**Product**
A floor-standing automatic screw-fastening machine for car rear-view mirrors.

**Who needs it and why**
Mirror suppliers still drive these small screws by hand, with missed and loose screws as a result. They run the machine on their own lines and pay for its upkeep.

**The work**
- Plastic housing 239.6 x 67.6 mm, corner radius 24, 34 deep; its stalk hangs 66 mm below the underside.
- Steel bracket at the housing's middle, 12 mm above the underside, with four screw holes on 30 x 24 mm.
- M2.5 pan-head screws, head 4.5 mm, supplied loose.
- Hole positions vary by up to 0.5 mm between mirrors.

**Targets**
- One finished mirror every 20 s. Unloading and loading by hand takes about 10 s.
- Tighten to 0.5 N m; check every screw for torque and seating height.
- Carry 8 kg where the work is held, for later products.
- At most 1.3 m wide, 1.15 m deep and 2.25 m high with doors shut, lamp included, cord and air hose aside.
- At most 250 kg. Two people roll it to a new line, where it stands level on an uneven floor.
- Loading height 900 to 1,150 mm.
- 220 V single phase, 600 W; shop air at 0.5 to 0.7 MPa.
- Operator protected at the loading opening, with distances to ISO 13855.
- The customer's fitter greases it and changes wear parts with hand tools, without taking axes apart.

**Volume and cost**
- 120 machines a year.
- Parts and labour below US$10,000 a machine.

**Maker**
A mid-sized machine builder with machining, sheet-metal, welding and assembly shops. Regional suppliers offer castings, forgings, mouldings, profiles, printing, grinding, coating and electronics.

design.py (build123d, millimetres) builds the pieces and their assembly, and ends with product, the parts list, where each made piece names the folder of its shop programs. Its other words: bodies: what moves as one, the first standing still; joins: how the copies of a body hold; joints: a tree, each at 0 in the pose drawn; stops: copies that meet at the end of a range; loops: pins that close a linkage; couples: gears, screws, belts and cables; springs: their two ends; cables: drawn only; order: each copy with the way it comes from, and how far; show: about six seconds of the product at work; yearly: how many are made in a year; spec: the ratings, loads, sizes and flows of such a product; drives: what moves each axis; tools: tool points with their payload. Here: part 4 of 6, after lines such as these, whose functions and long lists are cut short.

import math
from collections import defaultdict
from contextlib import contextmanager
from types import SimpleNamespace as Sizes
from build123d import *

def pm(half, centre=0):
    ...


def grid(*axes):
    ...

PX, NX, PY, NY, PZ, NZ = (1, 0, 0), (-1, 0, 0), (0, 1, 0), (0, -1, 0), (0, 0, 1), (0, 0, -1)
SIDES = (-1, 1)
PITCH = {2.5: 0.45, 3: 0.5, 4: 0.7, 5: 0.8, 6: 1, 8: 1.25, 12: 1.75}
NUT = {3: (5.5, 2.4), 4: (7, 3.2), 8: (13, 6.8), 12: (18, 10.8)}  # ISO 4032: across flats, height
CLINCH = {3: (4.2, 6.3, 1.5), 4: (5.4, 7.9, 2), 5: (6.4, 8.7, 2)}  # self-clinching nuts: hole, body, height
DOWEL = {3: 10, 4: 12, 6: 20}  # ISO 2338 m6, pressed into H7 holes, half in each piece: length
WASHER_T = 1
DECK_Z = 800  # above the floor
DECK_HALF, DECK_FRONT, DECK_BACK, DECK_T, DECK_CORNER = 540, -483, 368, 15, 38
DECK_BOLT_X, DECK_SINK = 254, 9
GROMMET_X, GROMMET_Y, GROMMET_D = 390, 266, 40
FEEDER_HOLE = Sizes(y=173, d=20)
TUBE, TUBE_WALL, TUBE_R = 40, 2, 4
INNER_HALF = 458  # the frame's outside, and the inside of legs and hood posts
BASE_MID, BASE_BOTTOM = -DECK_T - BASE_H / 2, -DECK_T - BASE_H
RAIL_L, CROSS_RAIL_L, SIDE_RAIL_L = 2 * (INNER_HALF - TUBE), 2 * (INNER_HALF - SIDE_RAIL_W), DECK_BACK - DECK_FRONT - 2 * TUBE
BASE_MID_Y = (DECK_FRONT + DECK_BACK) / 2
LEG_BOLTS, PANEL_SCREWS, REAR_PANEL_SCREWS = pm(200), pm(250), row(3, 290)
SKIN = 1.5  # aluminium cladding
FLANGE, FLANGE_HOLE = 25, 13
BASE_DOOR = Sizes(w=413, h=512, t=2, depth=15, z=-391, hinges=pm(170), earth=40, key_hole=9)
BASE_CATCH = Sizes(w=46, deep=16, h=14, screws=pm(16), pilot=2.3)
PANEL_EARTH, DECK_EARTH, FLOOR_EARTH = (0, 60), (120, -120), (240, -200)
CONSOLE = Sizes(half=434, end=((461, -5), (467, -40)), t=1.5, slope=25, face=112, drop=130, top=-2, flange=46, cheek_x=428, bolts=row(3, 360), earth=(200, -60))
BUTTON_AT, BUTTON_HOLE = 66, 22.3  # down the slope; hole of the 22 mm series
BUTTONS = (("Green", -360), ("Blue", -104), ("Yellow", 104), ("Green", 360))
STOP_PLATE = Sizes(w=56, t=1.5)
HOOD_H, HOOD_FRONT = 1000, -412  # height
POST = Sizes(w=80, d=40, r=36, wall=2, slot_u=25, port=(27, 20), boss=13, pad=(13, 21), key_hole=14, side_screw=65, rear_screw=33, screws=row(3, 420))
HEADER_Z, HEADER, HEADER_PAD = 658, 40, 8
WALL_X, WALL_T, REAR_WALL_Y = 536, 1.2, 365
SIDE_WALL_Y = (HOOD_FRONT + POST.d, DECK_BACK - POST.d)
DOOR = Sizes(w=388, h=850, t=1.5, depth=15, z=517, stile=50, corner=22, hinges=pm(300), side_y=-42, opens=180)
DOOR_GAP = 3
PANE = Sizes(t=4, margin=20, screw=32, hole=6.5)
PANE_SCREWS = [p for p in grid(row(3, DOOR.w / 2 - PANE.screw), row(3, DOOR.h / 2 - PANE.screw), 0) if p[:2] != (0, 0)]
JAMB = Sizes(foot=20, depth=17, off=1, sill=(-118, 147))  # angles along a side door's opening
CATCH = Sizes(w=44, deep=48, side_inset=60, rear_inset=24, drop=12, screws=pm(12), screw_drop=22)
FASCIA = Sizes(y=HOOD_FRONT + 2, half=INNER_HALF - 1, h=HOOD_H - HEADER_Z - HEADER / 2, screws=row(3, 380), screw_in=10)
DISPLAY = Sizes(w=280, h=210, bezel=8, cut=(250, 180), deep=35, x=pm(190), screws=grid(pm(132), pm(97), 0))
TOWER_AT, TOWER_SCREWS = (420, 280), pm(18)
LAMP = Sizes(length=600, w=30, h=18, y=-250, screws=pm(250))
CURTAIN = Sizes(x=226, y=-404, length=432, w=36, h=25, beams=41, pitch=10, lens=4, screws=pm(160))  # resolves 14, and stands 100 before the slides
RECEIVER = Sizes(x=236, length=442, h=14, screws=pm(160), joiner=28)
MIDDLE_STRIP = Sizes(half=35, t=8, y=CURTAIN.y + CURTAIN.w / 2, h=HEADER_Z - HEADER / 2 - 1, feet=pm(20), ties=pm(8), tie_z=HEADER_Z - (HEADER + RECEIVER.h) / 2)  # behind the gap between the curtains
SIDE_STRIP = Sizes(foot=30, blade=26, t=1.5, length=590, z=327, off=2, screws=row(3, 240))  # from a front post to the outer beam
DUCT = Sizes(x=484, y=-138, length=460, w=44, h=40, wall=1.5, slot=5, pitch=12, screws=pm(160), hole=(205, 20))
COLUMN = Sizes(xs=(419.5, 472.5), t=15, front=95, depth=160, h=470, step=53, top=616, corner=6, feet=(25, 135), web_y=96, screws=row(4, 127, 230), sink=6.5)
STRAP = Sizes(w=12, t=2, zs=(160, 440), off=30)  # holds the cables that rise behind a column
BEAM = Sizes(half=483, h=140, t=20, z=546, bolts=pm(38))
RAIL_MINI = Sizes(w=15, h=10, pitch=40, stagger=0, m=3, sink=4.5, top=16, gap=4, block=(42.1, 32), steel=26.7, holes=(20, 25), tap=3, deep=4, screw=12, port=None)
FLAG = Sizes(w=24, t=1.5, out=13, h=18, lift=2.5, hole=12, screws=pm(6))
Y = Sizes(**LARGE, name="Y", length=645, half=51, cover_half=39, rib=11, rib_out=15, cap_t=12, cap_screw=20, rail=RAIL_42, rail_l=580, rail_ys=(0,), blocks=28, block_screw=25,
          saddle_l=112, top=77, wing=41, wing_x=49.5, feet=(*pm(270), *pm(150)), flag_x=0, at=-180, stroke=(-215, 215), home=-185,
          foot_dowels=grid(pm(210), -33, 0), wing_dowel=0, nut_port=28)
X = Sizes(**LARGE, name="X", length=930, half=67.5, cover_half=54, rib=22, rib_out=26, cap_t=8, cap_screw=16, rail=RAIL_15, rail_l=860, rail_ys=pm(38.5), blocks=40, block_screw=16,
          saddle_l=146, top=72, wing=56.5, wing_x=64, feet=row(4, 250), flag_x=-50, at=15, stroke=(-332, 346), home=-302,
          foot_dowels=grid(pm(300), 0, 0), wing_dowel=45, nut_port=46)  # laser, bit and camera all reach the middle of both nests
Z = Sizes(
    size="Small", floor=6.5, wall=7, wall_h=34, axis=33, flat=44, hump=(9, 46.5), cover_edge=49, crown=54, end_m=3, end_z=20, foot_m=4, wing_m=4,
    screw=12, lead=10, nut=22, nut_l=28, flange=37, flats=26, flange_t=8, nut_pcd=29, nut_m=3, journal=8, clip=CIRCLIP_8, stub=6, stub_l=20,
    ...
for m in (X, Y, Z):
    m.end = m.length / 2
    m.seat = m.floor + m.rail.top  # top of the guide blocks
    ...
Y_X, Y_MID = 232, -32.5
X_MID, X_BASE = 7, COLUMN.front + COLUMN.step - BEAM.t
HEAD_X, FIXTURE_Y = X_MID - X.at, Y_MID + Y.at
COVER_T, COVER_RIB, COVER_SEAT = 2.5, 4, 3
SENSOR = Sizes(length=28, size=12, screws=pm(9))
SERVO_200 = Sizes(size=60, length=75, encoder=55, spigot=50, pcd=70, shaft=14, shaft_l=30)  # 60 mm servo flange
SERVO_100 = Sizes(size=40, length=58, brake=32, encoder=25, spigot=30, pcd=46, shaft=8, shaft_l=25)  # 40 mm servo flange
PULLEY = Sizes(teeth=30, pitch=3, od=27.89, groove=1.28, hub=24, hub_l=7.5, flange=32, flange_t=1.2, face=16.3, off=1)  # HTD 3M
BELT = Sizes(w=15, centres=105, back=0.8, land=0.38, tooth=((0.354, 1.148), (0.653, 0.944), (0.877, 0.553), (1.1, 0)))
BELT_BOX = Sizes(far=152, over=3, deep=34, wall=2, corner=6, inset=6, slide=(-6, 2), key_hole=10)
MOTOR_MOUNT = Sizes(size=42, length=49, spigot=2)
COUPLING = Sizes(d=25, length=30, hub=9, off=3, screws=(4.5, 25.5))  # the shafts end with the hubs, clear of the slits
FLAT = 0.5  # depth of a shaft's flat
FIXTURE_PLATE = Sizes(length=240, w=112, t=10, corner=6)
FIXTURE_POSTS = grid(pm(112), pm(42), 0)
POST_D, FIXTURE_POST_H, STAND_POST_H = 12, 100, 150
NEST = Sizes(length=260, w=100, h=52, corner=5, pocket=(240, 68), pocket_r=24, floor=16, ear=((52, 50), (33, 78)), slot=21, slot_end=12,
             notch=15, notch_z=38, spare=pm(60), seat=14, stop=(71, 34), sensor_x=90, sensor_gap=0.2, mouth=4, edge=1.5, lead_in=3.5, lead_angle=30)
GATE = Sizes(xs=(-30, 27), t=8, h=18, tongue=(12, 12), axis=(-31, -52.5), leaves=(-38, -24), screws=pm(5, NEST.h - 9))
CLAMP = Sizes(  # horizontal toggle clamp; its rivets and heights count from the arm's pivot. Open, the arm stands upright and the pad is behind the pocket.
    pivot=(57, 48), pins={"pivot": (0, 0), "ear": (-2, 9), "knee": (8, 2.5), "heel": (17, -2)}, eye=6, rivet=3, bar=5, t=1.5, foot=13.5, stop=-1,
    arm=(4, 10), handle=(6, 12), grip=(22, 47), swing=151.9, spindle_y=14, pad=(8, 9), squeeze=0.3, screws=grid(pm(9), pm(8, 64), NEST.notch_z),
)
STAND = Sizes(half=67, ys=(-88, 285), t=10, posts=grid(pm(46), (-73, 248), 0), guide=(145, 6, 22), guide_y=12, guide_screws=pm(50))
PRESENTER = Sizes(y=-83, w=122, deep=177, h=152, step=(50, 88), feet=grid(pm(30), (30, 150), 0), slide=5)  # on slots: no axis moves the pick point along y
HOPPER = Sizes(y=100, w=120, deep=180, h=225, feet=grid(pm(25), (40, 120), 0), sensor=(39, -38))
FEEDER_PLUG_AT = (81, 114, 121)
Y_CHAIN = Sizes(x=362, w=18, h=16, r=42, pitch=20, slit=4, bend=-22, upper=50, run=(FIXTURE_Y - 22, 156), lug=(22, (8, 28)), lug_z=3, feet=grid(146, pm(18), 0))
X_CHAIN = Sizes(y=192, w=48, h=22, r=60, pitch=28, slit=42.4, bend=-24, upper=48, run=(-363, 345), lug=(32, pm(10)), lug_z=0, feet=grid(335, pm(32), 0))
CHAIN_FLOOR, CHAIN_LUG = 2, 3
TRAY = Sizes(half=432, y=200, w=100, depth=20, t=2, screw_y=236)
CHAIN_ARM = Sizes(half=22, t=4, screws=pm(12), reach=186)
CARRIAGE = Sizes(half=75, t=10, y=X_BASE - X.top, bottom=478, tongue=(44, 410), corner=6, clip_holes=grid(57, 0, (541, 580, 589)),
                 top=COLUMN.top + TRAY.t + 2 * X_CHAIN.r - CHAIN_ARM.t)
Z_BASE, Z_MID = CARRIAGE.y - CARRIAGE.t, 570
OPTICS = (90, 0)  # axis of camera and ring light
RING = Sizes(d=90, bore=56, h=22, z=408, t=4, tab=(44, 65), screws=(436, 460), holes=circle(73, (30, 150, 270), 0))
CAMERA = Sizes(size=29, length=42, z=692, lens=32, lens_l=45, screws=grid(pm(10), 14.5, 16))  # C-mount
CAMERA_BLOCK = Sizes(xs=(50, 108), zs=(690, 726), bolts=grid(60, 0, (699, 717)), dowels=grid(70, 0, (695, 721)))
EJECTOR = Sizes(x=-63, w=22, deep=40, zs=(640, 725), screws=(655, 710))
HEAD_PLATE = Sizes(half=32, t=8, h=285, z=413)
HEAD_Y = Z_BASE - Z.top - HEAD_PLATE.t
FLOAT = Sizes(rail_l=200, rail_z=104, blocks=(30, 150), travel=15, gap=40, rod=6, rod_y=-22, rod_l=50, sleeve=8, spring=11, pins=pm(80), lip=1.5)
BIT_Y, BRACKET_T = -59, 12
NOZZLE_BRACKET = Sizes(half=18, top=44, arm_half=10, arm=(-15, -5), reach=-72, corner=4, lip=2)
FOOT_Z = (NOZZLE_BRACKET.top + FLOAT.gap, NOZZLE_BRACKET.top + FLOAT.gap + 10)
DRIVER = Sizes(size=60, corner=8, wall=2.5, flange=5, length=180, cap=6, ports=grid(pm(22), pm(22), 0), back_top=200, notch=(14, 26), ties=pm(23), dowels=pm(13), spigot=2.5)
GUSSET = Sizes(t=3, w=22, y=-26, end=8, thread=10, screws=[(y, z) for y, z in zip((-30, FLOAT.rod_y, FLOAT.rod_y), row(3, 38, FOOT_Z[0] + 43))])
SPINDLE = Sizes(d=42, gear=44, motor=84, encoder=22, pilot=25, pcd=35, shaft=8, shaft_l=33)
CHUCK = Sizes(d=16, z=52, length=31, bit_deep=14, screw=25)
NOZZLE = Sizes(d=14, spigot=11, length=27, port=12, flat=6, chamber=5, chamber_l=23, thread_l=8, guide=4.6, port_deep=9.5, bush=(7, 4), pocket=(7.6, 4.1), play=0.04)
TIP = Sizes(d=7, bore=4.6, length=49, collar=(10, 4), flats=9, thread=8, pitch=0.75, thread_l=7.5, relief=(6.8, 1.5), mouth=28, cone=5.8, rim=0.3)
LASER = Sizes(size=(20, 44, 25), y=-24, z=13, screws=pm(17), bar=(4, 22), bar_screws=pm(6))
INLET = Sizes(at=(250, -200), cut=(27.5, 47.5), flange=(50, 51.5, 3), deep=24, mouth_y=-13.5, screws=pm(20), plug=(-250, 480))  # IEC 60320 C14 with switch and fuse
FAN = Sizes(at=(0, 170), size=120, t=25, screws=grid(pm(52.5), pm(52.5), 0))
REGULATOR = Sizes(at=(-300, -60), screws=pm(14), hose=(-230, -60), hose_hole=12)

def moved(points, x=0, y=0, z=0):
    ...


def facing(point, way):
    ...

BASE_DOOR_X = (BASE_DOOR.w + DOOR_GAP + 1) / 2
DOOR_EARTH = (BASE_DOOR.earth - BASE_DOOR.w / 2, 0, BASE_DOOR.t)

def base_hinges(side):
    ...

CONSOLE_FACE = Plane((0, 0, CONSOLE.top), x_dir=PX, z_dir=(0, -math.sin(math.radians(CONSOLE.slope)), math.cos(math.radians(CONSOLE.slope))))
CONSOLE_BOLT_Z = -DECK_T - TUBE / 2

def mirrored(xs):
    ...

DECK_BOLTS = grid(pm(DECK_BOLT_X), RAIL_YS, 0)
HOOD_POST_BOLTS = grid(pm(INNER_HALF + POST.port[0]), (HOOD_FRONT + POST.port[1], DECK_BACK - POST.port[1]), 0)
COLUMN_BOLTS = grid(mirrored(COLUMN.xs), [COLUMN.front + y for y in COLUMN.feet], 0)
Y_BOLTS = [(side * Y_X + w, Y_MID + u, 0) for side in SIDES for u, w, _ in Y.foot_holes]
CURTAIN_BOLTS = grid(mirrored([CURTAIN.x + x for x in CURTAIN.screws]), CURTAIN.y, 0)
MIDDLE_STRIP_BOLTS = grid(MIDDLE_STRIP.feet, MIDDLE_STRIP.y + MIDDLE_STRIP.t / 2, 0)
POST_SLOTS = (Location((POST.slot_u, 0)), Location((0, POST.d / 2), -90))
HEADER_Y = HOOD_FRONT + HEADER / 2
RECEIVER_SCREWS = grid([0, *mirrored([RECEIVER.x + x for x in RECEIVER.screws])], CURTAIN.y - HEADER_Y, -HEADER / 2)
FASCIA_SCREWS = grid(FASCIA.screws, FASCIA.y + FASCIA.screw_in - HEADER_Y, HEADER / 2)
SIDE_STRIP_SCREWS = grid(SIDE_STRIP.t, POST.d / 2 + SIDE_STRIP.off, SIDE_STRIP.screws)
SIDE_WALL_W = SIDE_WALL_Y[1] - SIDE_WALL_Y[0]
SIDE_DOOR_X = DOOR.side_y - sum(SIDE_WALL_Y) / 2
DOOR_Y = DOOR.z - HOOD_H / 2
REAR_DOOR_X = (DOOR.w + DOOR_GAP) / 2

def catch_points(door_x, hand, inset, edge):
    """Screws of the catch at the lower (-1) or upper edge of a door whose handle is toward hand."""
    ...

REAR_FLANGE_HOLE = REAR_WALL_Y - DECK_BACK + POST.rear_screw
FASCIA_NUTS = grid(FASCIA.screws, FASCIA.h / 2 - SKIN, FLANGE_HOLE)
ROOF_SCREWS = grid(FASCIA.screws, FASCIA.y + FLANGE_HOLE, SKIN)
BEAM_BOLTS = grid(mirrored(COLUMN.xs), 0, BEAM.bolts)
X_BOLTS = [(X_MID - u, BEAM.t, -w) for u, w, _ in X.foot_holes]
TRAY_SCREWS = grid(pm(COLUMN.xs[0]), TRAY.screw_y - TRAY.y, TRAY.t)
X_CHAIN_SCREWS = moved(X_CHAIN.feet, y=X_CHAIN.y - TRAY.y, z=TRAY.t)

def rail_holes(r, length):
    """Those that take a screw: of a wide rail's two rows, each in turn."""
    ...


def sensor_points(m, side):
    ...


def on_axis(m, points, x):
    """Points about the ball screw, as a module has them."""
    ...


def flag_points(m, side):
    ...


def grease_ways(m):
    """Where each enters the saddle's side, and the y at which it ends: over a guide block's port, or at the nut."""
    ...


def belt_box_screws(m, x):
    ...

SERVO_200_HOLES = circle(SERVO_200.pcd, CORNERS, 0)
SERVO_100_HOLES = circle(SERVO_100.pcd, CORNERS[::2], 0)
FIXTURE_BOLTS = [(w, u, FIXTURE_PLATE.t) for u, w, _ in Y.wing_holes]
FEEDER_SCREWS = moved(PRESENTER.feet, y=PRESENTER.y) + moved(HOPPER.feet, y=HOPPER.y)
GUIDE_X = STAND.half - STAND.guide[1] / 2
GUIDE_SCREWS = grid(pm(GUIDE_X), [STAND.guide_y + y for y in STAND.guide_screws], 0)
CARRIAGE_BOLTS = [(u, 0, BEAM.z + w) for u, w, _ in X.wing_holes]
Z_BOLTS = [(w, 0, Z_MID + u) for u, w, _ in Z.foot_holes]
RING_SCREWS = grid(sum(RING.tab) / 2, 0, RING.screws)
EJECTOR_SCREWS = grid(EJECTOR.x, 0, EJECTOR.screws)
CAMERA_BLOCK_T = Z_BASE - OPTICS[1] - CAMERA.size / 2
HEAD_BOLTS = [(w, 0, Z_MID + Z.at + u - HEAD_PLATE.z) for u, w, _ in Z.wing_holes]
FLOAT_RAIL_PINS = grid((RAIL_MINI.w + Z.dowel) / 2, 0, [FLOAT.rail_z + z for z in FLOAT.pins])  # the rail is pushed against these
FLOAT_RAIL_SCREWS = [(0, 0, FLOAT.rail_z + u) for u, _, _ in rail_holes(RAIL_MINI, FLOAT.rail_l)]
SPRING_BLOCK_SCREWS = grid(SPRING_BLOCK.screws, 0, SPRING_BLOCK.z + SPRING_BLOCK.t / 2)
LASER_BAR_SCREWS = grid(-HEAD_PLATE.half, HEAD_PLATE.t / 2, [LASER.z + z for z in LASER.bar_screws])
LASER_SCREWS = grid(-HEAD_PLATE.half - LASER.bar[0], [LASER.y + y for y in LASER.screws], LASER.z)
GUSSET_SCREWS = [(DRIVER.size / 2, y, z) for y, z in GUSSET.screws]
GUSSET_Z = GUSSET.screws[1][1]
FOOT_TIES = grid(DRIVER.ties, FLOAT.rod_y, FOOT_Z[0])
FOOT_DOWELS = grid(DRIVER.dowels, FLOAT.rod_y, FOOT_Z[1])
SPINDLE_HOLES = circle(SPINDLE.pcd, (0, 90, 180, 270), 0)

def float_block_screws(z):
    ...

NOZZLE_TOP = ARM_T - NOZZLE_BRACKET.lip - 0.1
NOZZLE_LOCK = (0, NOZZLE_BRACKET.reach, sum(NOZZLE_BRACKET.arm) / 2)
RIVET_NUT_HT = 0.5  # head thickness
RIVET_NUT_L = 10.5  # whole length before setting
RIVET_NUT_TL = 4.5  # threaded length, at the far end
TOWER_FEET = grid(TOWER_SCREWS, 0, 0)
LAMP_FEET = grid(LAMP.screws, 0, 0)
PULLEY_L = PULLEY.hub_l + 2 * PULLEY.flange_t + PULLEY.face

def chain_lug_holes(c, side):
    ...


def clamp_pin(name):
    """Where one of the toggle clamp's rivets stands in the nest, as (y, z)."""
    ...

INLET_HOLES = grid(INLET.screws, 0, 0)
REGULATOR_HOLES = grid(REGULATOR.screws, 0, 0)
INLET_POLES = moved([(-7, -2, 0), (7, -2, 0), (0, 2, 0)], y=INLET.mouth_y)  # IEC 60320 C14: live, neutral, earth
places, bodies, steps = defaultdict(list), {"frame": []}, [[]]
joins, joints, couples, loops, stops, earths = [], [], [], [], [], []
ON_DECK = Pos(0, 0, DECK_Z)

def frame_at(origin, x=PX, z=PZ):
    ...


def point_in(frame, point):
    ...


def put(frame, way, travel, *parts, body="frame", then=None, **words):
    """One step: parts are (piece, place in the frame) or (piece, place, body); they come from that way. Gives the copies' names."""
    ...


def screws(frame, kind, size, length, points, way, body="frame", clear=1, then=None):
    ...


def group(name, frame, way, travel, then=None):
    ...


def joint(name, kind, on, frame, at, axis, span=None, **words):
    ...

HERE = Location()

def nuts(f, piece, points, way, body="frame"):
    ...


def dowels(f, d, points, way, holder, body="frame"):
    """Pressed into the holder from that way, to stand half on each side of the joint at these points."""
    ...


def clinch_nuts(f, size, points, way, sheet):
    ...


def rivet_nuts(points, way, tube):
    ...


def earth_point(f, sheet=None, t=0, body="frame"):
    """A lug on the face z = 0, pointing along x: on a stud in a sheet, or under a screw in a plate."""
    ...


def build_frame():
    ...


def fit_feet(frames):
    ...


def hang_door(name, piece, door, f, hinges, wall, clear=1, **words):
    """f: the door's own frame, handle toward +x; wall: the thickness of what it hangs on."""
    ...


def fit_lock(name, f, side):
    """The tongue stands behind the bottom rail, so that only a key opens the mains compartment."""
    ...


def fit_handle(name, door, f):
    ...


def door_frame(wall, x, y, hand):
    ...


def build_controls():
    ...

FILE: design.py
def post_frame(side, back, y, z):
    return frame_at((side * INNER_HALF, y, z), (side, 0, 0), (0, 0, side * (-1 if back else 1)))


def snap_strip(piece, profile, slot):
    joins.append([put(slot, NY, 10, (piece, HERE)), profile, "snap"])


def build_column(side):
    c = COLUMN
    with group(f"column {side}", ON_DECK, PZ, 20):
        put(ON_DECK, PZ, 20, ("Column web", Pos(side * sum(c.xs) / 2, c.front + c.web_y, 0)))
        for x, out in zip(c.xs, (-side, side)):
            plate = put(ON_DECK, (out, 0, 0), 20, ("Column plate" if out > 0 else "Column plate mirrored", Pos(side * x, c.front, 0)))
            dowels(ON_DECK, 6, [(side * x, c.front + c.depth / 2, 0)], NZ, plate)
            screws(ON_DECK, "Cap", 6, 25, grid(side * x + out * (c.t / 2 - c.sink), c.front + c.web_y, c.screws), (out, 0, 0), clear=c.sink + 1)
        dowels(ON_DECK, 6, [(side * c.xs[1], c.front + c.step, BEAM.z)], NY, plate)


def build_table():
    strips = []
    with group("table", ON_DECK, PZ, 60):
        deck = put(ON_DECK, PZ, 10, ("Deck", HERE))
        for side in SIDES:
            build_column(side)
            for back, piece in enumerate((f"Front post {'left' if side < 0 else 'right'}", "Rear post")):
                f = post_frame(side, back, (HOOD_FRONT, DECK_BACK)[back], HOOD_H / 2)
                post = put(ON_DECK, PZ, 20, (piece, ON_DECK.inverse() * f))
                strips.append(("Post strip", post, f * POST_SLOTS[0]))
        screws(ON_DECK, "Cap", 8, 25, moved(HOOD_POST_BOLTS + COLUMN_BOLTS, z=DECK_SINK - DECK_T), NZ)
        earth_point(frame_at((*DECK_EARTH, -DECK_T), NY, NZ))
        for piece, p in [*[("Deck grommet", p) for p in grid(pm(GROMMET_X), GROMMET_Y, 0)], ("Feeder grommet", (0, FEEDER_HOLE.y, 0))]:
            joins.append([put(ON_DECK, PZ, 20, (piece, Pos(*p))), deck, "snap"])
    screws(ON_DECK, "Cap", 8, 16, moved(DECK_BOLTS, z=-DECK_SINK), PZ, clear=DECK_SINK + 1)
    for x, y, _ in DECK_BOLTS:
        put(ON_DECK, NZ, TUBE + 5, ("Nut M8", Pos(x, y, -DECK_T - TUBE_WALL - NUT[8][1])), then=(0, math.copysign(TUBE, -y), 0))
    for strip in strips:
        snap_strip(*strip)
    back = COLUMN.front + COLUMN.depth
    nuts(ON_DECK, "Strap standoff", grid(mirrored(COLUMN.xs), back, STRAP.zs), PY)
    put(ON_DECK, PY, 20, *[("Cable strap", Location(Plane(p, x_dir=PX, z_dir=PY))) for p in grid(pm(sum(COLUMN.xs) / 2), back + STRAP.off, STRAP.zs)])
    screws(ON_DECK, "Button", 4, 8, grid(mirrored(COLUMN.xs), back + STRAP.off + STRAP.t, STRAP.zs), PY)
    return deck


def axial(x, y, z):
    """Round parts of a module: their z along its travel, their y up."""
    return Location(Plane((x, y, z), x_dir=PY, z_dir=PX))


TURNED = Rot(0, 0, 180)

def build_module(m, f, name, side, fixed="frame"):
    """name: the slide's body; side: where the motor and the sensors are; fixed: the body that carries the module."""
    spin, size, along = f"{name} screw", m.size, Pos(m.at, 0, 0)
    channel = put(f, PZ, 10, (f"{m.name} body", HERE), body=fixed)
    dowels(f, m.dowel, m.foot_dowels, PZ, channel, fixed)
    for y in m.rail_ys:
        put(f, PZ, 50, (f"{m.name} rail", Pos(0, y, m.floor)), body=fixed)
        screws(f, "Cap", m.rail.m, m.rail.screw, moved(rail_holes(m.rail, m.rail_l), y=y, z=m.floor + m.rail.h - m.rail.sink), PZ, fixed)
        for x in pm(m.blocks, m.at):
            put(f, PX, m.end - x + m.rail.block[0], (f"{m.name} guide block", Pos(x, y, m.floor)), body=name)
    slide = put(f, PZ, 60, (f"{m.name} saddle", along), body=name)
    dowels(f, m.dowel, moved(m.wing_dowels, m.at), PZ, slide, name)
    for (x, y, z), _ in grease_ways(m):
        out = (0, math.copysign(1, y), 0)
        joins.append([put(f, out, 10, ("Grease nipple", facing((m.at + x, y, z), out)), body=name), slide, "press"])
    screws(f, "Cap", m.rail.tap, m.block_screw, moved(m.block_holes, m.at, z=m.head_z), PZ, name)
    face = m.at + m.saddle_l / 2
    screw, nut = put(f, PX, m.length + 10, (f"{m.name} ball screw", axial(0, 0, m.axis), spin), (f"{m.name} ball nut", axial(face, 0, m.axis), name))
    screws(f, "Cap", m.nut_m, 4 * m.nut_m + 2 * (m is Z), on_axis(m, m.nut_holes, face + m.flange_t), PX, name)
    for end, x, way in zip(SIDES, m.block_xs, (NX, PX)):
        pad = put(f, way, 100, (f"{size} buffer", axial(x - end * (m.block_l + m.buffer) / 2 - m.buffer / 2, 0, m.axis)), body=fixed)
        housing = put(f, way, 70, (f"{size} bearing block", Pos(x, 0, 0) * (TURNED if end < 0 else HERE)), body=fixed)
        joins.append([pad, housing, "glue"])
        dowels(f, m.dowel, grid(x, m.block_dowels, m.floor), NZ, channel, fixed)
        screws(f, "Cap", *m.bolt, grid(x, pm(m.bolt_y), m.shoulder), PZ, fixed)
    for piece, x, way in ((f"{size} tail bearing", m.tail_bearing, NX), (f"{size} bearing pair", m.thread[1], PX)):  # the first floats, the pair is clamped
        inner, _ = put(f, way, 60, (f"{piece} inner", axial(x, 0, m.axis), spin), (f"{piece} outer", axial(x, 0, m.axis), fixed))
        joins.append([inner, screw, "press"])  # a k5 journal, drawn at its nominal size
    joins.append([put(f, NX, 20, (f"{size} circlip", axial(m.tail_bearing, 0, m.axis)), body=spin), screw, "snap"])
    put(f, PX, 45, (f"{size} lock nut", axial(m.lock_x, 0, m.axis)), body=spin)
    put(f, NX, 20, (f"{m.name} end cap", Pos(-m.end, 0, 0)), body=fixed)
    screws(f, "Button", m.end_m, m.cap_screw, grid(-m.end - m.cap_t, pm(m.wall_y), m.end_z), NX, fixed)
    way = -1 if m is X else 1  # X counts toward the right, away from its motor
    clear_of_presenter = {"after": {"X": -Y_X - HEAD_X}} if m is Z else {}  # Z has its whole stroke at any X clear of the presenter and the nests
    joint(name, "slide", fixed, f, (m.at, 0, m.axis), (way, 0, 0), sorted(way * (end - m.at) for end in m.stroke), **clear_of_presenter)
    joint(spin, "hinge", fixed, f, (m.end, 0, m.axis), PX)
    couples.append({"follows": spin, "drive": name, "ratio": -way * 360 / m.lead, "between": [screw, nut], "unit": True})
    out = (0, side, 0)
    spots = grid(m.sensor_xs, side * m.half, m.sensor_z)
    put(f, out, 20, *[("Axis sensor", Location(Plane(p, x_dir=(-side, 0, 0), z_dir=out))) for p in spots], body=fixed)
    screws(f, "Button", 3, 16, moved(sensor_points(m, side), y=side * SENSOR.size), out, fixed)
    put(f, out, 20, ("Sensor flag", Pos(m.at + m.flag_x, side * m.half, m.wall_h + FLAG.lift) * (TURNED if side < 0 else HERE)), body=name)
    screws(f, "Button", 3, 6, moved(flag_points(m, side), m.at, side * FLAG.t), out, name)
    motor = (couple_motor if m is Z else fold_motor)(m, f, name, side, fixed)
    put(f, PZ, 40, (f"{m.name} cover", HERE), body=fixed)
    screws(f, "Button", 3, 8, grid(m.block_xs, pm(m.rib), m.block_top + COVER_SEAT), PZ, fixed)
    return motor


def fold_motor(m, f, name, side, fixed):
    """The motor lies beside the module and drives through a belt."""
    rotor, face, y = f"{name} rotor", m.end + m.plate_t, side * BELT.centres
    at, hand = axial(m.end, y, m.axis), TURNED if side < 0 else HERE
    case = at * (Rot(0, 0, -90) if m is X else hand)  # on X the sockets look to the back, out of the way of the head's hose and leads
    with group(f"{name} motor", f, PX, 45):
        put(f, PX, 10, (f"{m.name} motor plate", Pos(m.end + m.plate_t / 2, 0, 0) * hand))
        stator, _, shaft = put(f, NX, 40, ("Servo 200 stator", case), ("Servo 200 encoder", case), ("Servo 200 rotor", at, rotor))
        screws(f, "Cap", 5, 30, moved(on_axis(m, SERVO_200_HOLES, m.end - 8), y=y), NX, clear=SERVO_200.length + SERVO_200.encoder)
        for piece, x in (("Washer", face), ("Nylon insert nut", face + WASHER_T)):  # the washers bridge the slots
            nuts(f, piece, moved(on_axis(m, SERVO_200_HOLES, x), y=y), PX)
    screws(f, "Cap", 4, 20, grid(face, pm(m.wall_y), m.end_z), PX)
    screws(f, "Cap", 4, 18, moved(m.ties, face), PX)
    wheels = []
    for piece, across, d, body in (("Screw pulley", 0, m.stub, f"{name} screw"), ("Motor pulley", y, SERVO_200.shaft, rotor)):
        wheels.append(put(f, PX, 35, (piece, axial(face + PULLEY.off, across, m.axis)), body=body))
        screws(f, "Set", 4, 6, [(face + PULLEY.off + PULLEY.hub_l / 2, across, m.axis + d / 2 - FLAT + 6)], PZ, body)
    belt = put(f, PX, 0, ("Belt", axial(face + PULLEY.off + PULLEY_L - PULLEY.flange_t - PULLEY.face / 2, min(y, 0), m.axis)), in_place="wound")  # endless, slipped on with the motor slid in
    lid = Pos(face, 0, 0) * (Pos(0, 0, m.plate_h) * Rot(180, 0, 0) if side < 0 else HERE)
    put(f, PX, 40, (f"{m.name} belt cover", lid))
    screws(f * lid, "Button", 4, 40, belt_box_screws(m, BELT_BOX.deep), PX)
    joint(rotor, "hinge", fixed, f, (m.end, y, m.axis), PX)
    couples.append({"follows": rotor, "drive": f"{name} screw", "between": wheels[::-1], "belt": belt})
    return [stator, shaft]


def couple_motor(m, f, name, side, fixed):
    """The motor stands on the module's end and drives through a coupling."""
    spin, face = f"{name} screw", m.end + m.plate_t
    put(f, PX, 30, ("Z motor plate", Pos(m.end, 0, 0)), body=fixed)
    screws(f, "Cap", 3, 16, grid(face, pm(m.wall_y), m.end_z), PX, fixed)
    screws(f, "Cap", 3, 12, moved(m.ties, face - 4), PX, fixed)
    put(f, PX, 20, ("Coupling", axial(face + COUPLING.off, 0, m.axis)), body=spin)
    put(f, PX, 40, ("Z motor mount", axial(face, 0, m.axis)), body=fixed)
    at = axial(face + MOTOR_MOUNT.length, 0, m.axis) * Rot(0, 180, 0)
    stator, _, _, shaft = put(f, PX, 30, ("Servo 100 stator", at), ("Servo 100 brake", at), ("Servo 100 encoder", at), ("Servo 100 rotor", at, spin), body=fixed)
    screws(f, "Cap", 4, 60, on_axis(m, SERVO_100_HOLES, face + MOTOR_MOUNT.length + 5), PX, fixed)
    for x, d in zip(COUPLING.screws, (m.stub, SERVO_100.shaft)):
        screws(f, "Set", 4, 8, [(face + COUPLING.off + x, 0, m.axis + d / 2 - FLAT + 8)], PZ, spin)
    return [stator, shaft]


Y_NAMES = {-1: "Y1", 1: "Y2"}
Y_FRAMES = {side: frame_at((side * Y_X, Y_MID, 0), PY) for side in SIDES}
X_FRAME = frame_at((X_MID, X_BASE, BEAM.z), NX, NY)
Z_FRAME = frame_at((HEAD_X, Z_BASE, Z_MID), PZ, NY)
CARRIAGE_FRAME = frame_at((HEAD_X, Z_BASE, 0))
HEAD = frame_at((HEAD_X, HEAD_Y, HEAD_PLATE.z))
motors = {}


def build_axes():
    for side, name in Y_NAMES.items():
        with group(f"{name} module", ON_DECK, PZ, 100):
            motors[name] = build_module(Y, Y_FRAMES[side], name, -side)
    screws(ON_DECK, "Cap", 5, 25, moved(Y_BOLTS, z=-DECK_T), NZ, clear=TUBE + 5)
    beam = frame_at((0, X_BASE, BEAM.z))
    put(beam, NY, 60, ("Beam", HERE))
    screws(beam, "Cap", 8, 30, moved(BEAM_BOLTS, y=DECK_SINK), NY, clear=DECK_SINK + 1)
    with group("X module", ON_DECK, NY, 100):
        motors["X"] = build_module(X, X_FRAME, "X", -1)
    screws(beam, "Cap", 5, 30, X_BOLTS, PY)
    f = CARRIAGE_FRAME
    with group("carriage", f, NY, 60):
        motors["Z"] = build_module(Z, Z_FRAME, "Z", 1, "X")
        with group("carriage plate", f, PY, 20):
            dowels(f, Z.dowel, CAMERA_BLOCK.dowels, NY, put(f, PY, 20, ("Carriage plate", HERE), body="X"), "X")
        screws(f, "Cap", 4, 16, moved(Z_BOLTS, y=CARRIAGE.t), PY, "X")
    screws(f, "Cap", 5, 14, moved(CARRIAGE_BOLTS, y=5.5), NY, "X")
    put(f, NY, 20, ("Ejector", HERE), body="X")
    screws(f, "Cap", 4, 30, moved(EJECTOR_SCREWS, y=16 - EJECTOR.deep), NY, "X")
    optics = frame_at((HEAD_X + OPTICS[0], OPTICS[1], 0))
    with group("ring light", f, NY, 30):
        put(optics, PZ, 10, ("Ring holder", Pos(0, 0, RING.z)), body="X")
        put(optics, NZ, 20, ("Ring light", Pos(0, 0, RING.z)), body="X")
        screws(optics, "Button", 3, 10, moved(RING.holes, z=RING.z + RING.t), PZ, "X")
    screws(f, "Cap", 4, 12, moved(RING_SCREWS, y=-RING.t), NY, "X")
    put(f, NY, 20, ("Camera block", HERE), body="X")
    screws(f, "Cap", 5, 40, moved(CAMERA_BLOCK.bolts, y=-CAMERA_BLOCK_T), NY, "X")
    put(optics, NY, 20, ("Camera", Pos(0, 0, CAMERA.z)), body="X")
    screws(optics, "Cap", 3, 35, moved(CAMERA.screws, y=CAMERA_BLOCK_T, z=CAMERA.z), PY, "X")
    put(optics, NZ, 20, ("Lens", Pos(0, 0, CAMERA.z)), body="X")
    tray = frame_at((0, TRAY.y, COLUMN.top))
    with group("tray", tray, PZ, 30):
        clinch_nuts(tray, 4, moved(X_CHAIN_SCREWS, z=-TRAY.t), NZ, put(tray, PZ, 10, ("Chain tray", HERE)))
    screws(tray, "Button", 4, 10, TRAY_SCREWS, PZ)
    arm = f * Pos(0, 0, CARRIAGE.top)
    chain = frame_at((0, X_CHAIN.y, COLUMN.top + TRAY.t))
    put(arm, PZ, 20, ("Chain arm", HERE), body="X")
    screws(arm, "Cap", 4, 12, grid(CHAIN_ARM.screws, CARRIAGE.t / 2, CHAIN_ARM.t), PZ, "X")
    lay_chain(X_CHAIN, chain, "X chain run", "X chain bend", HEAD_X, -1, "X")


def lay_chain(c, f, run, bend, at, side, body):
    put(f, PZ, 0, (run, HERE), (bend, Pos(at, 0, 0), body), in_place="threaded")  # laid in straight and bent to its place
    screws(f, "Button", 4, 8, moved(c.feet, z=CHAIN_FLOOR), PZ)
    screws(f, "Button", 4, 8, moved(chain_lug_holes(c, side), at), PZ, body)


def on_float_rail(z):
    return Location(Plane((0, 0, z), x_dir=PZ, z_dir=NY))


def build_head():
    f, bit = HEAD, HEAD * Pos(0, BIT_Y, 0)
    with group("head plate", f, NY, 40):
        dowels(f, Z.dowel, moved(FLOAT_RAIL_PINS, y=2), NY, put(f, NY, 10, ("Head plate", HERE), body="Z"), "Z")
        put(f, NY, 20, ("Float rail", on_float_rail(FLOAT.rail_z)), body="Z")
        screws(f, "Cap", 3, RAIL_MINI.screw, moved(FLOAT_RAIL_SCREWS, y=RAIL_MINI.sink - RAIL_MINI.h), NY, "Z")
        for z, body in reversed(list(zip(FLOAT.blocks, ("Nozzle", "Driver")))):
            put(f, NZ, z + 30, *[(piece, on_float_rail(z)) for piece in ("Float block", "Float block caps", "Float block seals")], body=body)
        put(f, NY, 20, ("Spring block", HERE), body="Z")
        screws(f, "Cap", 4, 12, moved(SPRING_BLOCK_SCREWS, y=HEAD_PLATE.t - 4.5), PY, "Z")
        put(f, NX, 20, ("Laser bar", HERE), body="Z")
        screws(f, "Cap", 3, 12, moved(LASER_BAR_SCREWS, -LASER.bar[0]), NX, "Z")
    screws(f, "Cap", 4, 16, HEAD_BOLTS, NY, "Z")
    low, high = Pos(0, FLOAT.rod_y, NOZZLE_BRACKET.top), Pos(0, FLOAT.rod_y, DRIVER.back_top)
    with group("brackets", f, NY, 60):
        put(f, NZ, 10, ("Nozzle bracket", HERE), body="Nozzle")
        put(f, PZ, 10, ("Stop sleeve", low), body="Nozzle")
        put(f, PZ, 30, ("Nozzle spring", low), body="Nozzle")
        dowels(f, Z.dowel, FOOT_DOWELS, PZ, put(f, PZ, 20, ("Driver foot", HERE), body="Driver"), "Driver")
        put(f, PZ, 62, ("Shoulder screw", low), body="Nozzle")
        put(f, PZ, 20, ("Driver back", HERE), body="Driver")
        screws(f, "Cap", 4, 20, FOOT_TIES, NZ, "Driver")
        put(f, PX, 20, ("Gusset", Location(Plane((DRIVER.size / 2, GUSSET.y, GUSSET_Z), x_dir=PY, z_dir=PX))), body="Driver")
        screws(f, "Button", 5, 10, moved(GUSSET_SCREWS, GUSSET.t), PX, "Driver")
        put(f, PZ, 10, ("Stop sleeve", high), body="Driver")
        put(f, PZ, 30, ("Driver spring", high), body="Driver")
    for z, body in zip(FLOAT.blocks, ("Nozzle", "Driver")):
        screws(f, "Cap", 3, 12, moved(float_block_screws(z), y=3.5), NY, body)
    put(f, PZ, 62, ("Shoulder screw", high), body="Driver")
    seat = Pos(0, 0, FOOT_Z[1] + DRIVER.flange)
    top = seat * Pos(0, 0, DRIVER.length)
    with group("spindle", bit, PZ, 35):
        put(bit, PZ, 20, ("Driver flange", Pos(0, 0, FOOT_Z[1])), body="Driver")
        _, output, stator, rotor = put(bit, PZ, 35, ("Spindle gearbox", seat), ("Spindle output", seat, "Spindle"), ("Spindle stator", seat), ("Spindle rotor", seat, "Spindle rotor"), body="Driver")
        screws(bit, "Cap", 3, 10, moved(SPINDLE_HOLES, z=FOOT_Z[1]), NZ, "Driver")
    motors["Spindle"] = [stator, rotor]
    put(bit, PZ, 160, ("Driver housing", seat), body="Driver")
    screws(bit, "Cap", 3, 20, moved(DRIVER.ports, z=FOOT_Z[0]), NZ, "Driver")
    cap = put(bit, PZ, 20, ("Driver cap", top), body="Driver")
    screws(bit * top, "Button", 3, 12, moved(DRIVER.ports, z=DRIVER.cap), PZ, "Driver")
    joins.append([put(bit, PZ, 20, ("Cable bush", top * Pos(0, 0, DRIVER.cap)), body="Driver"), cap, "snap"])
    chuck = put(bit, NZ, CHUCK.length - CHUCK.bit_deep + 4, ("Chuck", Pos(0, 0, CHUCK.z)), body="Spindle", then=(0, -DRIVER.size, 0))
    screws(bit, "Set", 4, 4, [(SPINDLE.shaft / 2 - FLAT + 4, 0, CHUCK.z + CHUCK.screw)], PX, "Spindle")
    nose = bit * Pos(0, 0, NOZZLE_BRACKET.arm[0])
    with group("nozzle", f, NZ, 15):
        put(nose, NZ, 10, ("Nozzle body", HERE), body="Nozzle")
        put(nose, PZ, 10, ("Nozzle bush", Pos(0, 0, NOZZLE_TOP - NOZZLE.pocket[1])), body="Nozzle")
        put(nose, NX, 10, ("Hose fitting", facing((-NOZZLE.flat, 0, -NOZZLE.port), NX)), body="Nozzle")
    screws(bit, "Set", 4, 6, [(0, (NOZZLE.play - NOZZLE.spigot) / 2 - 6, NOZZLE_LOCK[2])], NY, "Nozzle")
    joins.append([put(bit, NZ, 115, ("Bit", Pos(0, 0, CHUCK.z + CHUCK.bit_deep)), body="Spindle"), chuck, "snap"])  # the chuck's ball latch
    put(nose, NZ, 55, ("Nozzle tip", Pos(0, 0, -NOZZLE.length)), body="Nozzle")
    put(f, NX, 20, ("Laser sensor", Pos(LASER_SCREWS[0][0], LASER.y, LASER.z)), body="Z")
    screws(f, "Cap", 3, 22, moved(LASER_SCREWS, -LASER.size[0] + 1.5), NX, "Z")
    joint("Driver", "slide", "Z", f, (0, FLOAT.rod_y, DRIVER.back_top), PZ, (0, FLOAT.travel))
    joint("Nozzle", "slide", "Driver", f, (0, FLOAT.rod_y, NOZZLE_BRACKET.top), PZ, (0, FLOAT.travel))
    joint("Spindle", "hinge", "Driver", bit, (0, 0, CHUCK.z), NZ)
    joint("Spindle rotor", "hinge", "Driver", bit * seat, (0, 0, SPINDLE.gear), NZ)
    couples.append({"follows": "Spindle rotor", "drive": "Spindle", "ratio": SPINDLE_RATIO, "between": [rotor, output], "unit": True})


SPINDLE_RATIO = 5
NEST_Z = Y.top + FIXTURE_PLATE.t + FIXTURE_POST_H


def build_fixture(side):
    name = Y_NAMES[side]
    f, n = frame_at((side * Y_X, FIXTURE_Y, Y.top)), frame_at((side * Y_X, FIXTURE_Y, NEST_Z))
    with group(f"{name} fixture", f, PZ, 30):
        put(f, PZ, 10, ("Fixture plate", HERE), body=name)
        put(f, PZ, 20, *[("Fixture post", Pos(*p)) for p in moved(FIXTURE_POSTS, z=FIXTURE_PLATE.t)], body=name)
        screws(f, "Button", 5, 20, FIXTURE_POSTS, NZ, name)
    screws(f, "Cap", 5, 14, moved(FIXTURE_BOLTS, z=-5.5), PZ, name)
    lay_chain(Y_CHAIN, frame_at((side * Y_CHAIN.x, 0, 0), PY), "Y chain run", f"Y chain bend {'left' if side < 0 else 'right'}", FIXTURE_Y, side, name)
    put(n, PZ, 30, ("Nest", HERE), body=name)
    screws(n, "Cap", 5, 50, moved(FIXTURE_POSTS, z=NEST.h - NEST.seat), PZ, name)
    put(n, NZ, 20, ("Part sensor", Pos(side * NEST.sensor_x, 0, 0)), body=name)
    screws(n, "Set", 5, 12, [(NEST.stop[0], -NEST.pocket[1] / 2 - 0.5 - 12, NEST.stop[1])], NY, name)
    gate = f"{name} gate"
    put(n, NY, 20, ("Gate", Pos(0, -NEST.w / 2, NEST.h)), body=gate)
    hinge = put(n, NY, 20, ("Gate hinge fixed", HERE), ("Gate hinge leaf", HERE, gate), body=name)
    for x, body in zip(GATE.leaves, (name, gate)):
        screws(n, "Button", 3, 8, grid(x, -NEST.w / 2 - 1, GATE.screws), NY, body)
    joint(gate, "hinge", name, n, (*GATE.axis, NEST.h), NZ, (0, 90), holds_by=hinge)
    put(n, PZ, 110, ("Mirror housing", HERE), ("Mirror bracket", HERE), body=name)
    fit_clamp(n, name)


def fit_clamp(n, slide):
    """A four-bar: the handle rides on the arm's ear, and the link props its knee on the base's heel."""
    arm, handle, link = f"{slide} clamp", f"{slide} clamp handle", f"{slide} clamp link"
    parts = (("base", slide), ("arm", arm), ("pad", arm), ("link", link), ("handle", handle), ("grip", handle))
    base, lever, _, _, toggle, _ = put(n, PZ, 40, *[(f"Clamp {part}", HERE, body) for part, body in parts])
    screws(n, "Button", 4, 10, moved(CLAMP.screws, z=CLAMP.t), PZ, slide)
    joint(arm, "hinge", slide, n, (0, *clamp_pin("pivot")), NX)
    joint(handle, "hinge", arm, n, (0, *clamp_pin("ear")), PX, (0, CLAMP.swing), holds_by=[toggle, lever])
    joint(link, "hinge", slide, n, (0, *clamp_pin("heel")), NX)
    loops.append({"between": [handle, link], "at": point_in(n, (0, *clamp_pin("knee"))), "axis": PX})
    stops.extend({"joint": handle, "at": at, "between": [toggle, base]} for at in (0, CLAMP.swing))


FEEDER_Z = STAND_POST_H + STAND.t


def build_feeder():
    f = frame_at((0, 0, STAND_POST_H))
    with group("feeder", f, PY, DECK_BACK - STAND.ys[0] + 5):
        put(f, PZ, 20, ("Stand plate", HERE))
        put(ON_DECK, NZ, 20, *[("Stand post", Pos(*p)) for p in STAND.posts])
        screws(f, "Cap", 5, 14, moved(STAND.posts, z=STAND.t - 5.5), PZ, clear=7)
        put(f, PZ, 20, *[("Presenter guide", Pos(x, STAND.guide_y, STAND.t)) for x in pm(GUIDE_X)])
        screws(f, "Cap", 3, 16, GUIDE_SCREWS, NZ)
        at, behind = Pos(0, PRESENTER.y, STAND.t), Pos(0, HOPPER.y, STAND.t)
        put(f, PZ, 40, ("Presenter case", at), ("Presenter lid", at), ("Presenter escapement", at))
        put(f, PY, 120, ("Hopper", behind), ("Hopper sensor", behind))
        screws(f, "Cap", 4, 16, FEEDER_SCREWS, NZ)
    for pair, edge in ((STAND.posts[::2], DECK_FRONT), (STAND.posts[1::2], DECK_BACK)):
        screws(ON_DECK, "Cap", 5, 25, moved(pair, z=-DECK_T), NZ, clear=TUBE + 5, then=(0, edge, 0))
    put(ON_DECK, PX, 30, ("Feeder plug", Pos(*FEEDER_PLUG_AT)))


def fit_strips():
    """They close what the light curtains leave open."""
    f = frame_at((0, MIDDLE_STRIP.y, 0))
    put(f, PY, 60, ("Middle strip", HERE))
    screws(f, "Button", 4, 16, grid(MIDDLE_STRIP.ties, MIDDLE_STRIP.t, MIDDLE_STRIP.tie_z), PY, clear=10, then=(0, 0, HOOD_H / 2))  # down behind the header, before the roof is on
    screws(ON_DECK, "Cap", 4, 20, moved(MIDDLE_STRIP_BOLTS, z=-DECK_T), NZ, clear=TUBE + 5)
    for side in SIDES:
        f = frame_at((side * INNER_HALF, HOOD_FRONT - SIDE_STRIP.off, SIDE_STRIP.z), (-side, 0, 0), (0, 0, -side))
        put(f, NY, 40, ("Side strip", HERE))
        screws(f, "Button", 4, 12, SIDE_STRIP_SCREWS, PX, clear=SIDE_STRIP.blade, then=(0, -4 * POST.d, 0))  # from the front, round the blade


def build_guards(deck):
    for side in SIDES:
        f = frame_at((side * CURTAIN.x, CURTAIN.y, 0), (side, 0, 0))
        put(f, PZ, 40, ("Curtain emitter", HERE), ("Curtain optics", HERE), ("Curtain plug", HERE))
        f = frame_at((side * DUCT.x, DUCT.y, 0), PY)
        joins.append([put(f, PZ, 20, ("Duct grommet", Pos(DUCT.hole[0], 0, 0))), deck, "snap"])
        put(f, PZ, 50, ("Duct", HERE))
        screws(f, "Button", 4, 8, grid(DUCT.screws, 0, DUCT.wall), PZ)
        put(f, PZ, 20, ("Duct lid", HERE))
    screws(ON_DECK, "Cap", 4, 20, moved(CURTAIN_BOLTS, z=-DECK_T), NZ, clear=TUBE + 5)
    f = frame_at((0, HEADER_Y, HEADER_Z))
    header = put(f, NY, 50, ("Header", HERE))
    for side in SIDES:
        put(f, (side, 0, 0), 105, ("Cap screw M8x30", facing((side * (INNER_HALF + POST.pad[0]), 0, 0), (side, 0, 0))))
    snap_strip("Header strip", header, f * Location(Plane.YZ) * Location((-HEADER / 2, 0), -90))
    under = (CURTAIN.y - HEADER_Y, -HEADER / 2)
    put(f, NZ, 20, ("Curtain joiner", Pos(0, *under)), *[("Curtain receiver", Pos(x, *under)) for x in pm(RECEIVER.x)])
    screws(f, "Cap", 4, 16, moved(RECEIVER_SCREWS, z=5 - RECEIVER.h), NZ, clear=6)
    fit_strips()
    with group("fascia", FASCIA_FRAME, NZ, 60):
        clinch_nuts(FASCIA_FRAME, 4, FASCIA_NUTS, NY, put(FASCIA_FRAME, PZ, 10, ("Fascia", HERE)))
        put(FASCIA_FRAME, NZ, 50, *[("Display", Pos(x, 0)) for x in DISPLAY.x])
        screws(FASCIA_FRAME, "Button", 3, 6, [p for x in DISPLAY.x for p in moved(DISPLAY.screws, x, z=SKIN)], PZ)
    screws(f, "Button", 4, 8, moved(FASCIA_SCREWS, z=SKIN), PZ, then=(0, 2 * FLANGE, 0))


FASCIA_FRAME = frame_at((0, FASCIA.y, HOOD_H - FASCIA.h / 2), NX, PY)


def flange_screws(f, w, t, ys, depth, inward):
    for side in SIDES:
        screws(f, "Button", 4, 6, grid(side * (w / 2 - t), ys, depth), (-side, 0, 0), clear=2, then=(0, 0, inward))


def build_wall(piece, f, w, hole, doors, angles=()):
    with group(piece.lower(), f, NZ, 60):
        wall = put(f, PZ, 10, (piece, HERE))
        joins.extend([put(f, PZ, 20, angle), wall, "weld"] for angle in angles)
        for name, x, hand, inset in doors:
            d = door_frame(f, x, DOOR_Y, hand)
            hang_door(name, "Door", DOOR, d, DOOR.hinges, WALL_T)
            put(d, PZ, 30, ("Pane", Pos(0, 0, DOOR.t)), body=name)
            screws(d, "Button", 5, 14, PANE_SCREWS, NZ, name)
            for piece, z in (("Washer", 0), ("Nylon insert nut", WASHER_T)):
                nuts(d, piece, moved(PANE_SCREWS, z=DOOR.t + PANE.t + z), PZ, name)
            fit_handle(name, DOOR, d)
            for edge in SIDES:  # a catch with its own contact at each free corner
                spots = catch_points(x, hand, inset, edge)
                put(f, PZ, 30, ("Door catch", Pos((spots[0][0] + spots[1][0]) / 2, DOOR_Y + edge * DOOR.h / 2) * (TURNED if edge > 0 else HERE)))
                screws(f, "Button", 4, 8, spots, NZ)
    flange_screws(f, w, WALL_T, POST.screws, hole, FLANGE)


def build_hood():
    for side, word in zip(SIDES, ("left", "right")):
        f = frame_at((side * WALL_X, sum(SIDE_WALL_Y) / 2, HOOD_H / 2), (0, -side, 0), (-side, 0, 0))
        x, off = -side * SIDE_DOOR_X, DOOR_GAP + JAMB.off
        jamb = Pos(x + side * (DOOR.w / 2 + off), DOOR_Y, WALL_T) * Rot(0, 0, 90 * side)
        sill = Pos(side * (sum(SIDE_WALL_Y) - sum(JAMB.sill)) / 2, DOOR_Y - DOOR.h / 2 - off, WALL_T)
        build_wall(f"Side wall {word}", f, SIDE_WALL_W, FLANGE_HOLE, [(f"{word} door", x, side, CATCH.side_inset)], [("Door jamb", jamb), ("Door sill", sill)])
    doors = [(f"rear door {k + 1}", side * REAR_DOOR_X, -side, CATCH.rear_inset) for k, side in enumerate(SIDES)]
    build_wall("Rear wall", frame_at((0, REAR_WALL_Y, HOOD_H / 2), PX, NY), 2 * INNER_HALF, REAR_FLANGE_HOLE, doors)
    f = frame_at((0, 0, HOOD_H))
    with group("roof", f, PZ, 40):
        roof = put(f, PZ, 10, ("Roof", HERE))
        joins.append([put(f, NZ, 10, ("Panel bush", facing((*TOWER_AT, 0), NZ))), roof, "snap"])
        put(f, PZ, 20, ("Tower lamp", Pos(*TOWER_AT, SKIN)))
        screws(f, "Button", 4, 10, moved(TOWER_FEET, *TOWER_AT), NZ)
        put(f, NZ, 20, ("Work lamp", Pos(0, LAMP.y, 0)))
        screws(f, "Button", 4, 8, moved(LAMP_FEET, y=LAMP.y, z=SKIN), PZ)
    screws(f, "Button", 8, 16, moved(HOOD_POST_BOLTS, z=SKIN), PZ)
    screws(f, "Button", 4, 6, ROOF_SCREWS, PZ)


REAR_Y = DECK_BACK + RIVET_NUT_HT
REAR = frame_at((0, REAR_Y, BASE_MID), NX, PY)
CONSOLE_FRAME = frame_at((0, DECK_FRONT, 0))
CORD_REACH = 70


def button_frame(x):
    return CONSOLE_FRAME * Location(CONSOLE_FACE) * Pos(x, -BUTTON_AT, 0)


def fit_button(f, unit, head, raised=0):
    put(f, PZ, 25, (f"{unit} barrel", Pos(0, 0, raised)), (head, Pos(0, 0, raised)))
    put(f, NZ, 60, (f"{unit} nut", Pos(0, 0, -CONSOLE.t)))
    put(f, NZ, 30, (f"{unit} contacts", Pos(0, 0, raised)))

def clad_base():
    for side in SIDES:
        for back, y in enumerate((DECK_FRONT, DECK_BACK)):
            f = post_frame(side, back, y, BASE_MID)
            snap_strip("Leg strip", put(f, PX, 90, ("Leg", HERE)), f * POST_SLOTS[0])
            screws(f, "Cap", 6, 16, grid(-TUBE_WALL, POST.d / 2, LEG_BOLTS), NX, clear=TUBE)
    f = CONSOLE_FRAME
    with group("console", f, NY, 30):
        top = put(f, PZ, 10, ("Console", HERE))
        clinch_nuts(f, 5, grid(CONSOLE.bolts, -CONSOLE.t, CONSOLE_BOLT_Z), NY, top)
        trough = put(f, NZ, 135, ("Console trough", HERE))
        joins.append([trough, top, "weld"])
        earth_point(f * Pos(*CONSOLE.earth, CONSOLE.t - CONSOLE.drop) * Rot(0, 0, 90), trough, CONSOLE.t)
        for colour, x in BUTTONS:
            fit_button(button_frame(x), "Button", f"{colour} cap")
        put(button_frame(0), PZ, 10, ("Stop plate", HERE))
        fit_button(button_frame(0), "Stop", "Stop head", STOP_PLATE.t)
    screws(f, "Cap", 5, 8, grid(CONSOLE.bolts, TUBE_WALL, CONSOLE_BOLT_Z), PY, clear=TUBE, then=(0, 0, -TUBE))
    for side in SIDES:
        f = frame_at((side * WALL_X, BASE_MID_Y, BASE_MID), (0, -side, 0), (-side, 0, 0))
        with group(f"side panel {side}", f, NZ, 40):
            earth_point(f * Pos(*PANEL_EARTH, SKIN) * Rot(0, 0, -90), put(f, NZ, 10, ("Side panel", HERE)), SKIN)
        flange_screws(f, SIDE_RAIL_L, SKIN, PANEL_SCREWS, FLANGE_HOLE, 130)
    poles = moved(INLET_POLES, *INLET.at, SKIN)
    with group("rear panel", REAR, PZ, 40):
        panel = put(REAR, PZ, 10, ("Rear panel", HERE))
        joins.append([put(REAR, PZ, 10, ("Panel bush", Pos(*REGULATOR.hose, SKIN))), panel, "snap"])
        inlet, *_ = put(REAR, PZ, 35, ("Mains inlet", Pos(*INLET.at, SKIN)), *[("Inlet pin", Pos(*p)) for p in poles])
        put(REAR, PZ, 35, ("Air regulator", Pos(*REGULATOR.at, SKIN)))
        screws(REAR, "Button", 3, 8, moved(INLET_HOLES, *INLET.at, SKIN + INLET.flange[2]), PZ)
        nuts(REAR, "Nut M3", moved(INLET_HOLES, *INLET.at), NZ)
        joins.append([put(REAR, NZ, 35, ("Inlet boot", Pos(*INLET.at, SKIN))), inlet, "press"])  # stretched over the inlet
        earth_point(REAR * Location(Plane((*PANEL_EARTH, 0), x_dir=NY, z_dir=NZ)), panel, SKIN)
        screws(REAR, "Button", 4, 8, moved(REGULATOR_HOLES, *REGULATOR.at), NZ)
        put(REAR, NZ, 20, ("Fan", Pos(*FAN.at)))
        screws(REAR, "Button", 4, 30, moved(FAN.screws, *FAN.at, SKIN), PZ)
        nuts(REAR, "Nut M4", moved(FAN.screws, *FAN.at, -FAN.t), NZ)
    screws(REAR, "Button", 4, 12, grid(pm(INNER_HALF - TUBE / 2), REAR_PANEL_SCREWS, SKIN), PZ)
    connector, *_ = put(REAR, PZ, 25, ("Mains connector", Pos(*INLET.at, SKIN)), *[("Connector contact", Pos(*p)) for p in poles])
    joins.append([connector, inlet, "press"])  # plugged in by hand, and held by its contacts' grip
    put(ON_DECK, PZ, 20, ("Mains plug", Pos(INLET.plug[0] + CORD_REACH, INLET.plug[1] + CORD_REACH, -DECK_Z)))


def build_machine():
    corners, fittings = build_frame()
    for fitting in fittings:  # once the welded frame is coated
        rivet_nuts(*fitting)
    for k, (side, word) in enumerate(zip(SIDES, ("left", "right"))):
        name, f = f"base door {k + 1}", door_frame(frame_at((0, DECK_FRONT, 0), NX, PY), -side * BASE_DOOR_X, BASE_DOOR.z, side)
        leaf = hang_door(name, f"Base door {word}", BASE_DOOR, f, base_hinges(side), TUBE_WALL, TUBE, after={f"{name} lock": 90})
        fit_handle(name, BASE_DOOR, f)
        fit_lock(name, f, side)
        earth_point(f * Pos(*DOOR_EARTH), leaf, BASE_DOOR.t, name)
    catch = frame_at((0, DECK_FRONT + BASE_DOOR.depth, BASE_BOTTOM + TUBE))
    put(catch, PY, 30, ("Base catch", HERE))
    put(catch, PZ, 25, *[("Tapping screw", Pos(*p)) for p in grid(BASE_CATCH.screws, BASE_CATCH.deep / 2, BASE_CATCH.h - 7)])
    fit_feet(corners)
    build_controls()
    deck = build_table()
    build_axes()
    build_head()
    for side in SIDES:
        build_fixture(side)
    build_feeder()
    build_guards(deck)
    build_hood()
    clad_base()


build_machine()


# ---- Materials and finishes
BRIGHT, BLACK_AL, PALE, BLUE = "#cfd2d4 anodised aluminium", "#1b1b1d anodised aluminium", "#d9dcd4 paint", "#1447a8 paint"
BLACK, STEEL, STRIP_BLUE = "#18181a plastic", "steel", "#1f7be0 plastic"
PLATE, PROFILE, TUBING, SHEET_STEEL, SHEET_AL, STAINLESS = "aluminium 6061-T6", "aluminium 6063-T6", "mild steel S235", "steel DC01", "aluminium 5052-H32", "stainless steel 303"
pieces = {}


def made(material, finish, *names, **words):
    for name in names:
        pieces[name] = {"folder": name.lower().replace(" ", "_"), "material": material, "finish": finish, **words}


def bought(sold_as, *parts):
    """parts: piece, material, finish, grams, and its threads if it has any."""
    for name, material, finish, grams, *threads in parts:
        pieces[name] = {"bought": sold_as, "material": material, "finish": finish, "grams": grams, **({"threads": sum(threads, [])} if threads else {})}


def thread(size, points, way, depth, pitch=None, male=False):
    """Threads that begin at these points of a face that looks this way."""
    return [{"male": male, "d": size, "pitch": pitch or PITCH[size], "from": list(p), "to": [a - depth * b for a, b in zip(p, way)]} for p in points]


def along_z(size, zs, pitch=None, male=False):
    return thread(size, [(0, 0, zs[1])], PZ, zs[1] - zs[0], pitch, male)


made(TUBING, PALE, "Frame post", "Side rail", "Bottom rail", "Cross rail", "Top rail", "Foot plate")
made(SHEET_STEEL, PALE, "Console", "Console trough", "Side wall left", "Side wall right", "Rear wall", "Door jamb", "Door sill")
made(SHEET_AL, PALE, "Floor", "Side panel", "Rear panel", "Fascia", "Roof")
made(SHEET_STEEL, BLUE, "Door")
made(SHEET_AL, BLUE, "Base door left", "Base door right")
made(SHEET_AL, "aluminium", "Mounting plate")
made(SHEET_AL, BRIGHT, "Chain tray", "Chain arm", "Ring holder", "Gusset", "Laser bar", "Cable strap")
made(SHEET_STEEL, "zinc steel", "Sensor flag")
made("PC", "clear", "Pane")
made("FR4", "green", "Interface board")
made(PROFILE, "#d9dcd8 anodised aluminium", "Leg", "Front post left", "Front post right", "Rear post", "Header")
made(PROFILE, BRIGHT, "X body", "Y body", "Z body", "X cover", "Y cover", "Z cover")
made(PROFILE, "#e09a10 anodised aluminium", "Driver housing")
made(PLATE, BRIGHT, "Deck", "Column plate", "Column plate mirrored", "Column web", "Beam", "X saddle", "Y saddle", "Z saddle", "Large bearing block", "Small bearing block",
     "Fixture plate", "Fixture post", "Stand post", "Stand plate", "Presenter guide", "Carriage plate", "Camera block", "Head plate", "Spring block",
     "Driver back", "Driver foot", "Nozzle bracket", "Curtain joiner", "Z motor mount", "X end cap")
made(PLATE, BLACK_AL, "Y end cap", "Z end cap", "X motor plate", "Y motor plate", "Z motor plate", "Driver flange", "Driver cap", "Middle strip")
made(SHEET_AL, BLACK_AL, "Side strip")
made("PA12", BLACK, "X belt cover", "Y belt cover")
made("phenolic laminate", "#c2501a plastic", "Nest", "Gate")
made(STAINLESS, "stainless steel", "Nozzle body", threads=along_z(TIP.thread, (-NOZZLE.length, NOZZLE.thread_l - NOZZLE.length), TIP.pitch))
made(STAINLESS, "stainless steel", "Nozzle tip", threads=along_z(TIP.thread, (TIP.relief[1], TIP.thread_l), TIP.pitch, True))
made("phosphor bronze", "bronze", "Nozzle bush")
made("spring steel", STEEL, "Driver spring", "Nozzle spring")

for name in places:
    if name.split()[1:2] == ["screw"] and name.split()[-1].startswith("M"):
        standard = {"Cap": "ISO4762", "Button": "ISO7380", "Set": "ISO4026"}[name.split()[0]]
        pieces[name] = {"bought": f"{standard} {name.split()[-1]}", "finish": "stainless steel" if standard == "ISO7380" else "blackened steel"}
pieces.update({f"Nut M{size}": {"bought": f"ISO4032 M{size}"} for size in NUT})
pieces.update({f"Dowel {d}x{length}": {"bought": f"ISO2338 {d}x{length}"} for d, length in DOWEL.items()})
pieces.update({f"Clinch nut M{size}": {"bought": f"CLINCH M{size}"} for size in CLINCH})
pieces.update({name: {"bought": standard} for name, standard in (
    ("Nylon insert nut", "ISO7040 M5"), ("Washer", "ISO7089 M5"), ("Tapping screw", "TAPPING 2.9x13"), ("Earth stud", "STUD M4x10"))})
bought("drive-in grease nipple 4 with a ribbed shank, flush, DIN 3405", ("Grease nipple", "brass", "brass", 0.4))
bought("blind rivet nut M4, reduced head, sheet 0.5-3, steel", ("Rivet nut", "zinc steel", "zinc steel", 1.1, along_z(4, (RIVET_NUT_HT - RIVET_NUT_L, RIVET_NUT_HT - RIVET_NUT_L + RIVET_NUT_TL))))
bought("bare ring terminal 2.5 mm2, M4", ("Earth lug", "copper, tinned", "tin", 1.2))
bought("standoff M4 x 30, male and female", ("Strap standoff", "brass", "brass", 9, along_z(4, (-8, 0), male=True), along_z(4, (STRAP.off - 10, STRAP.off))))
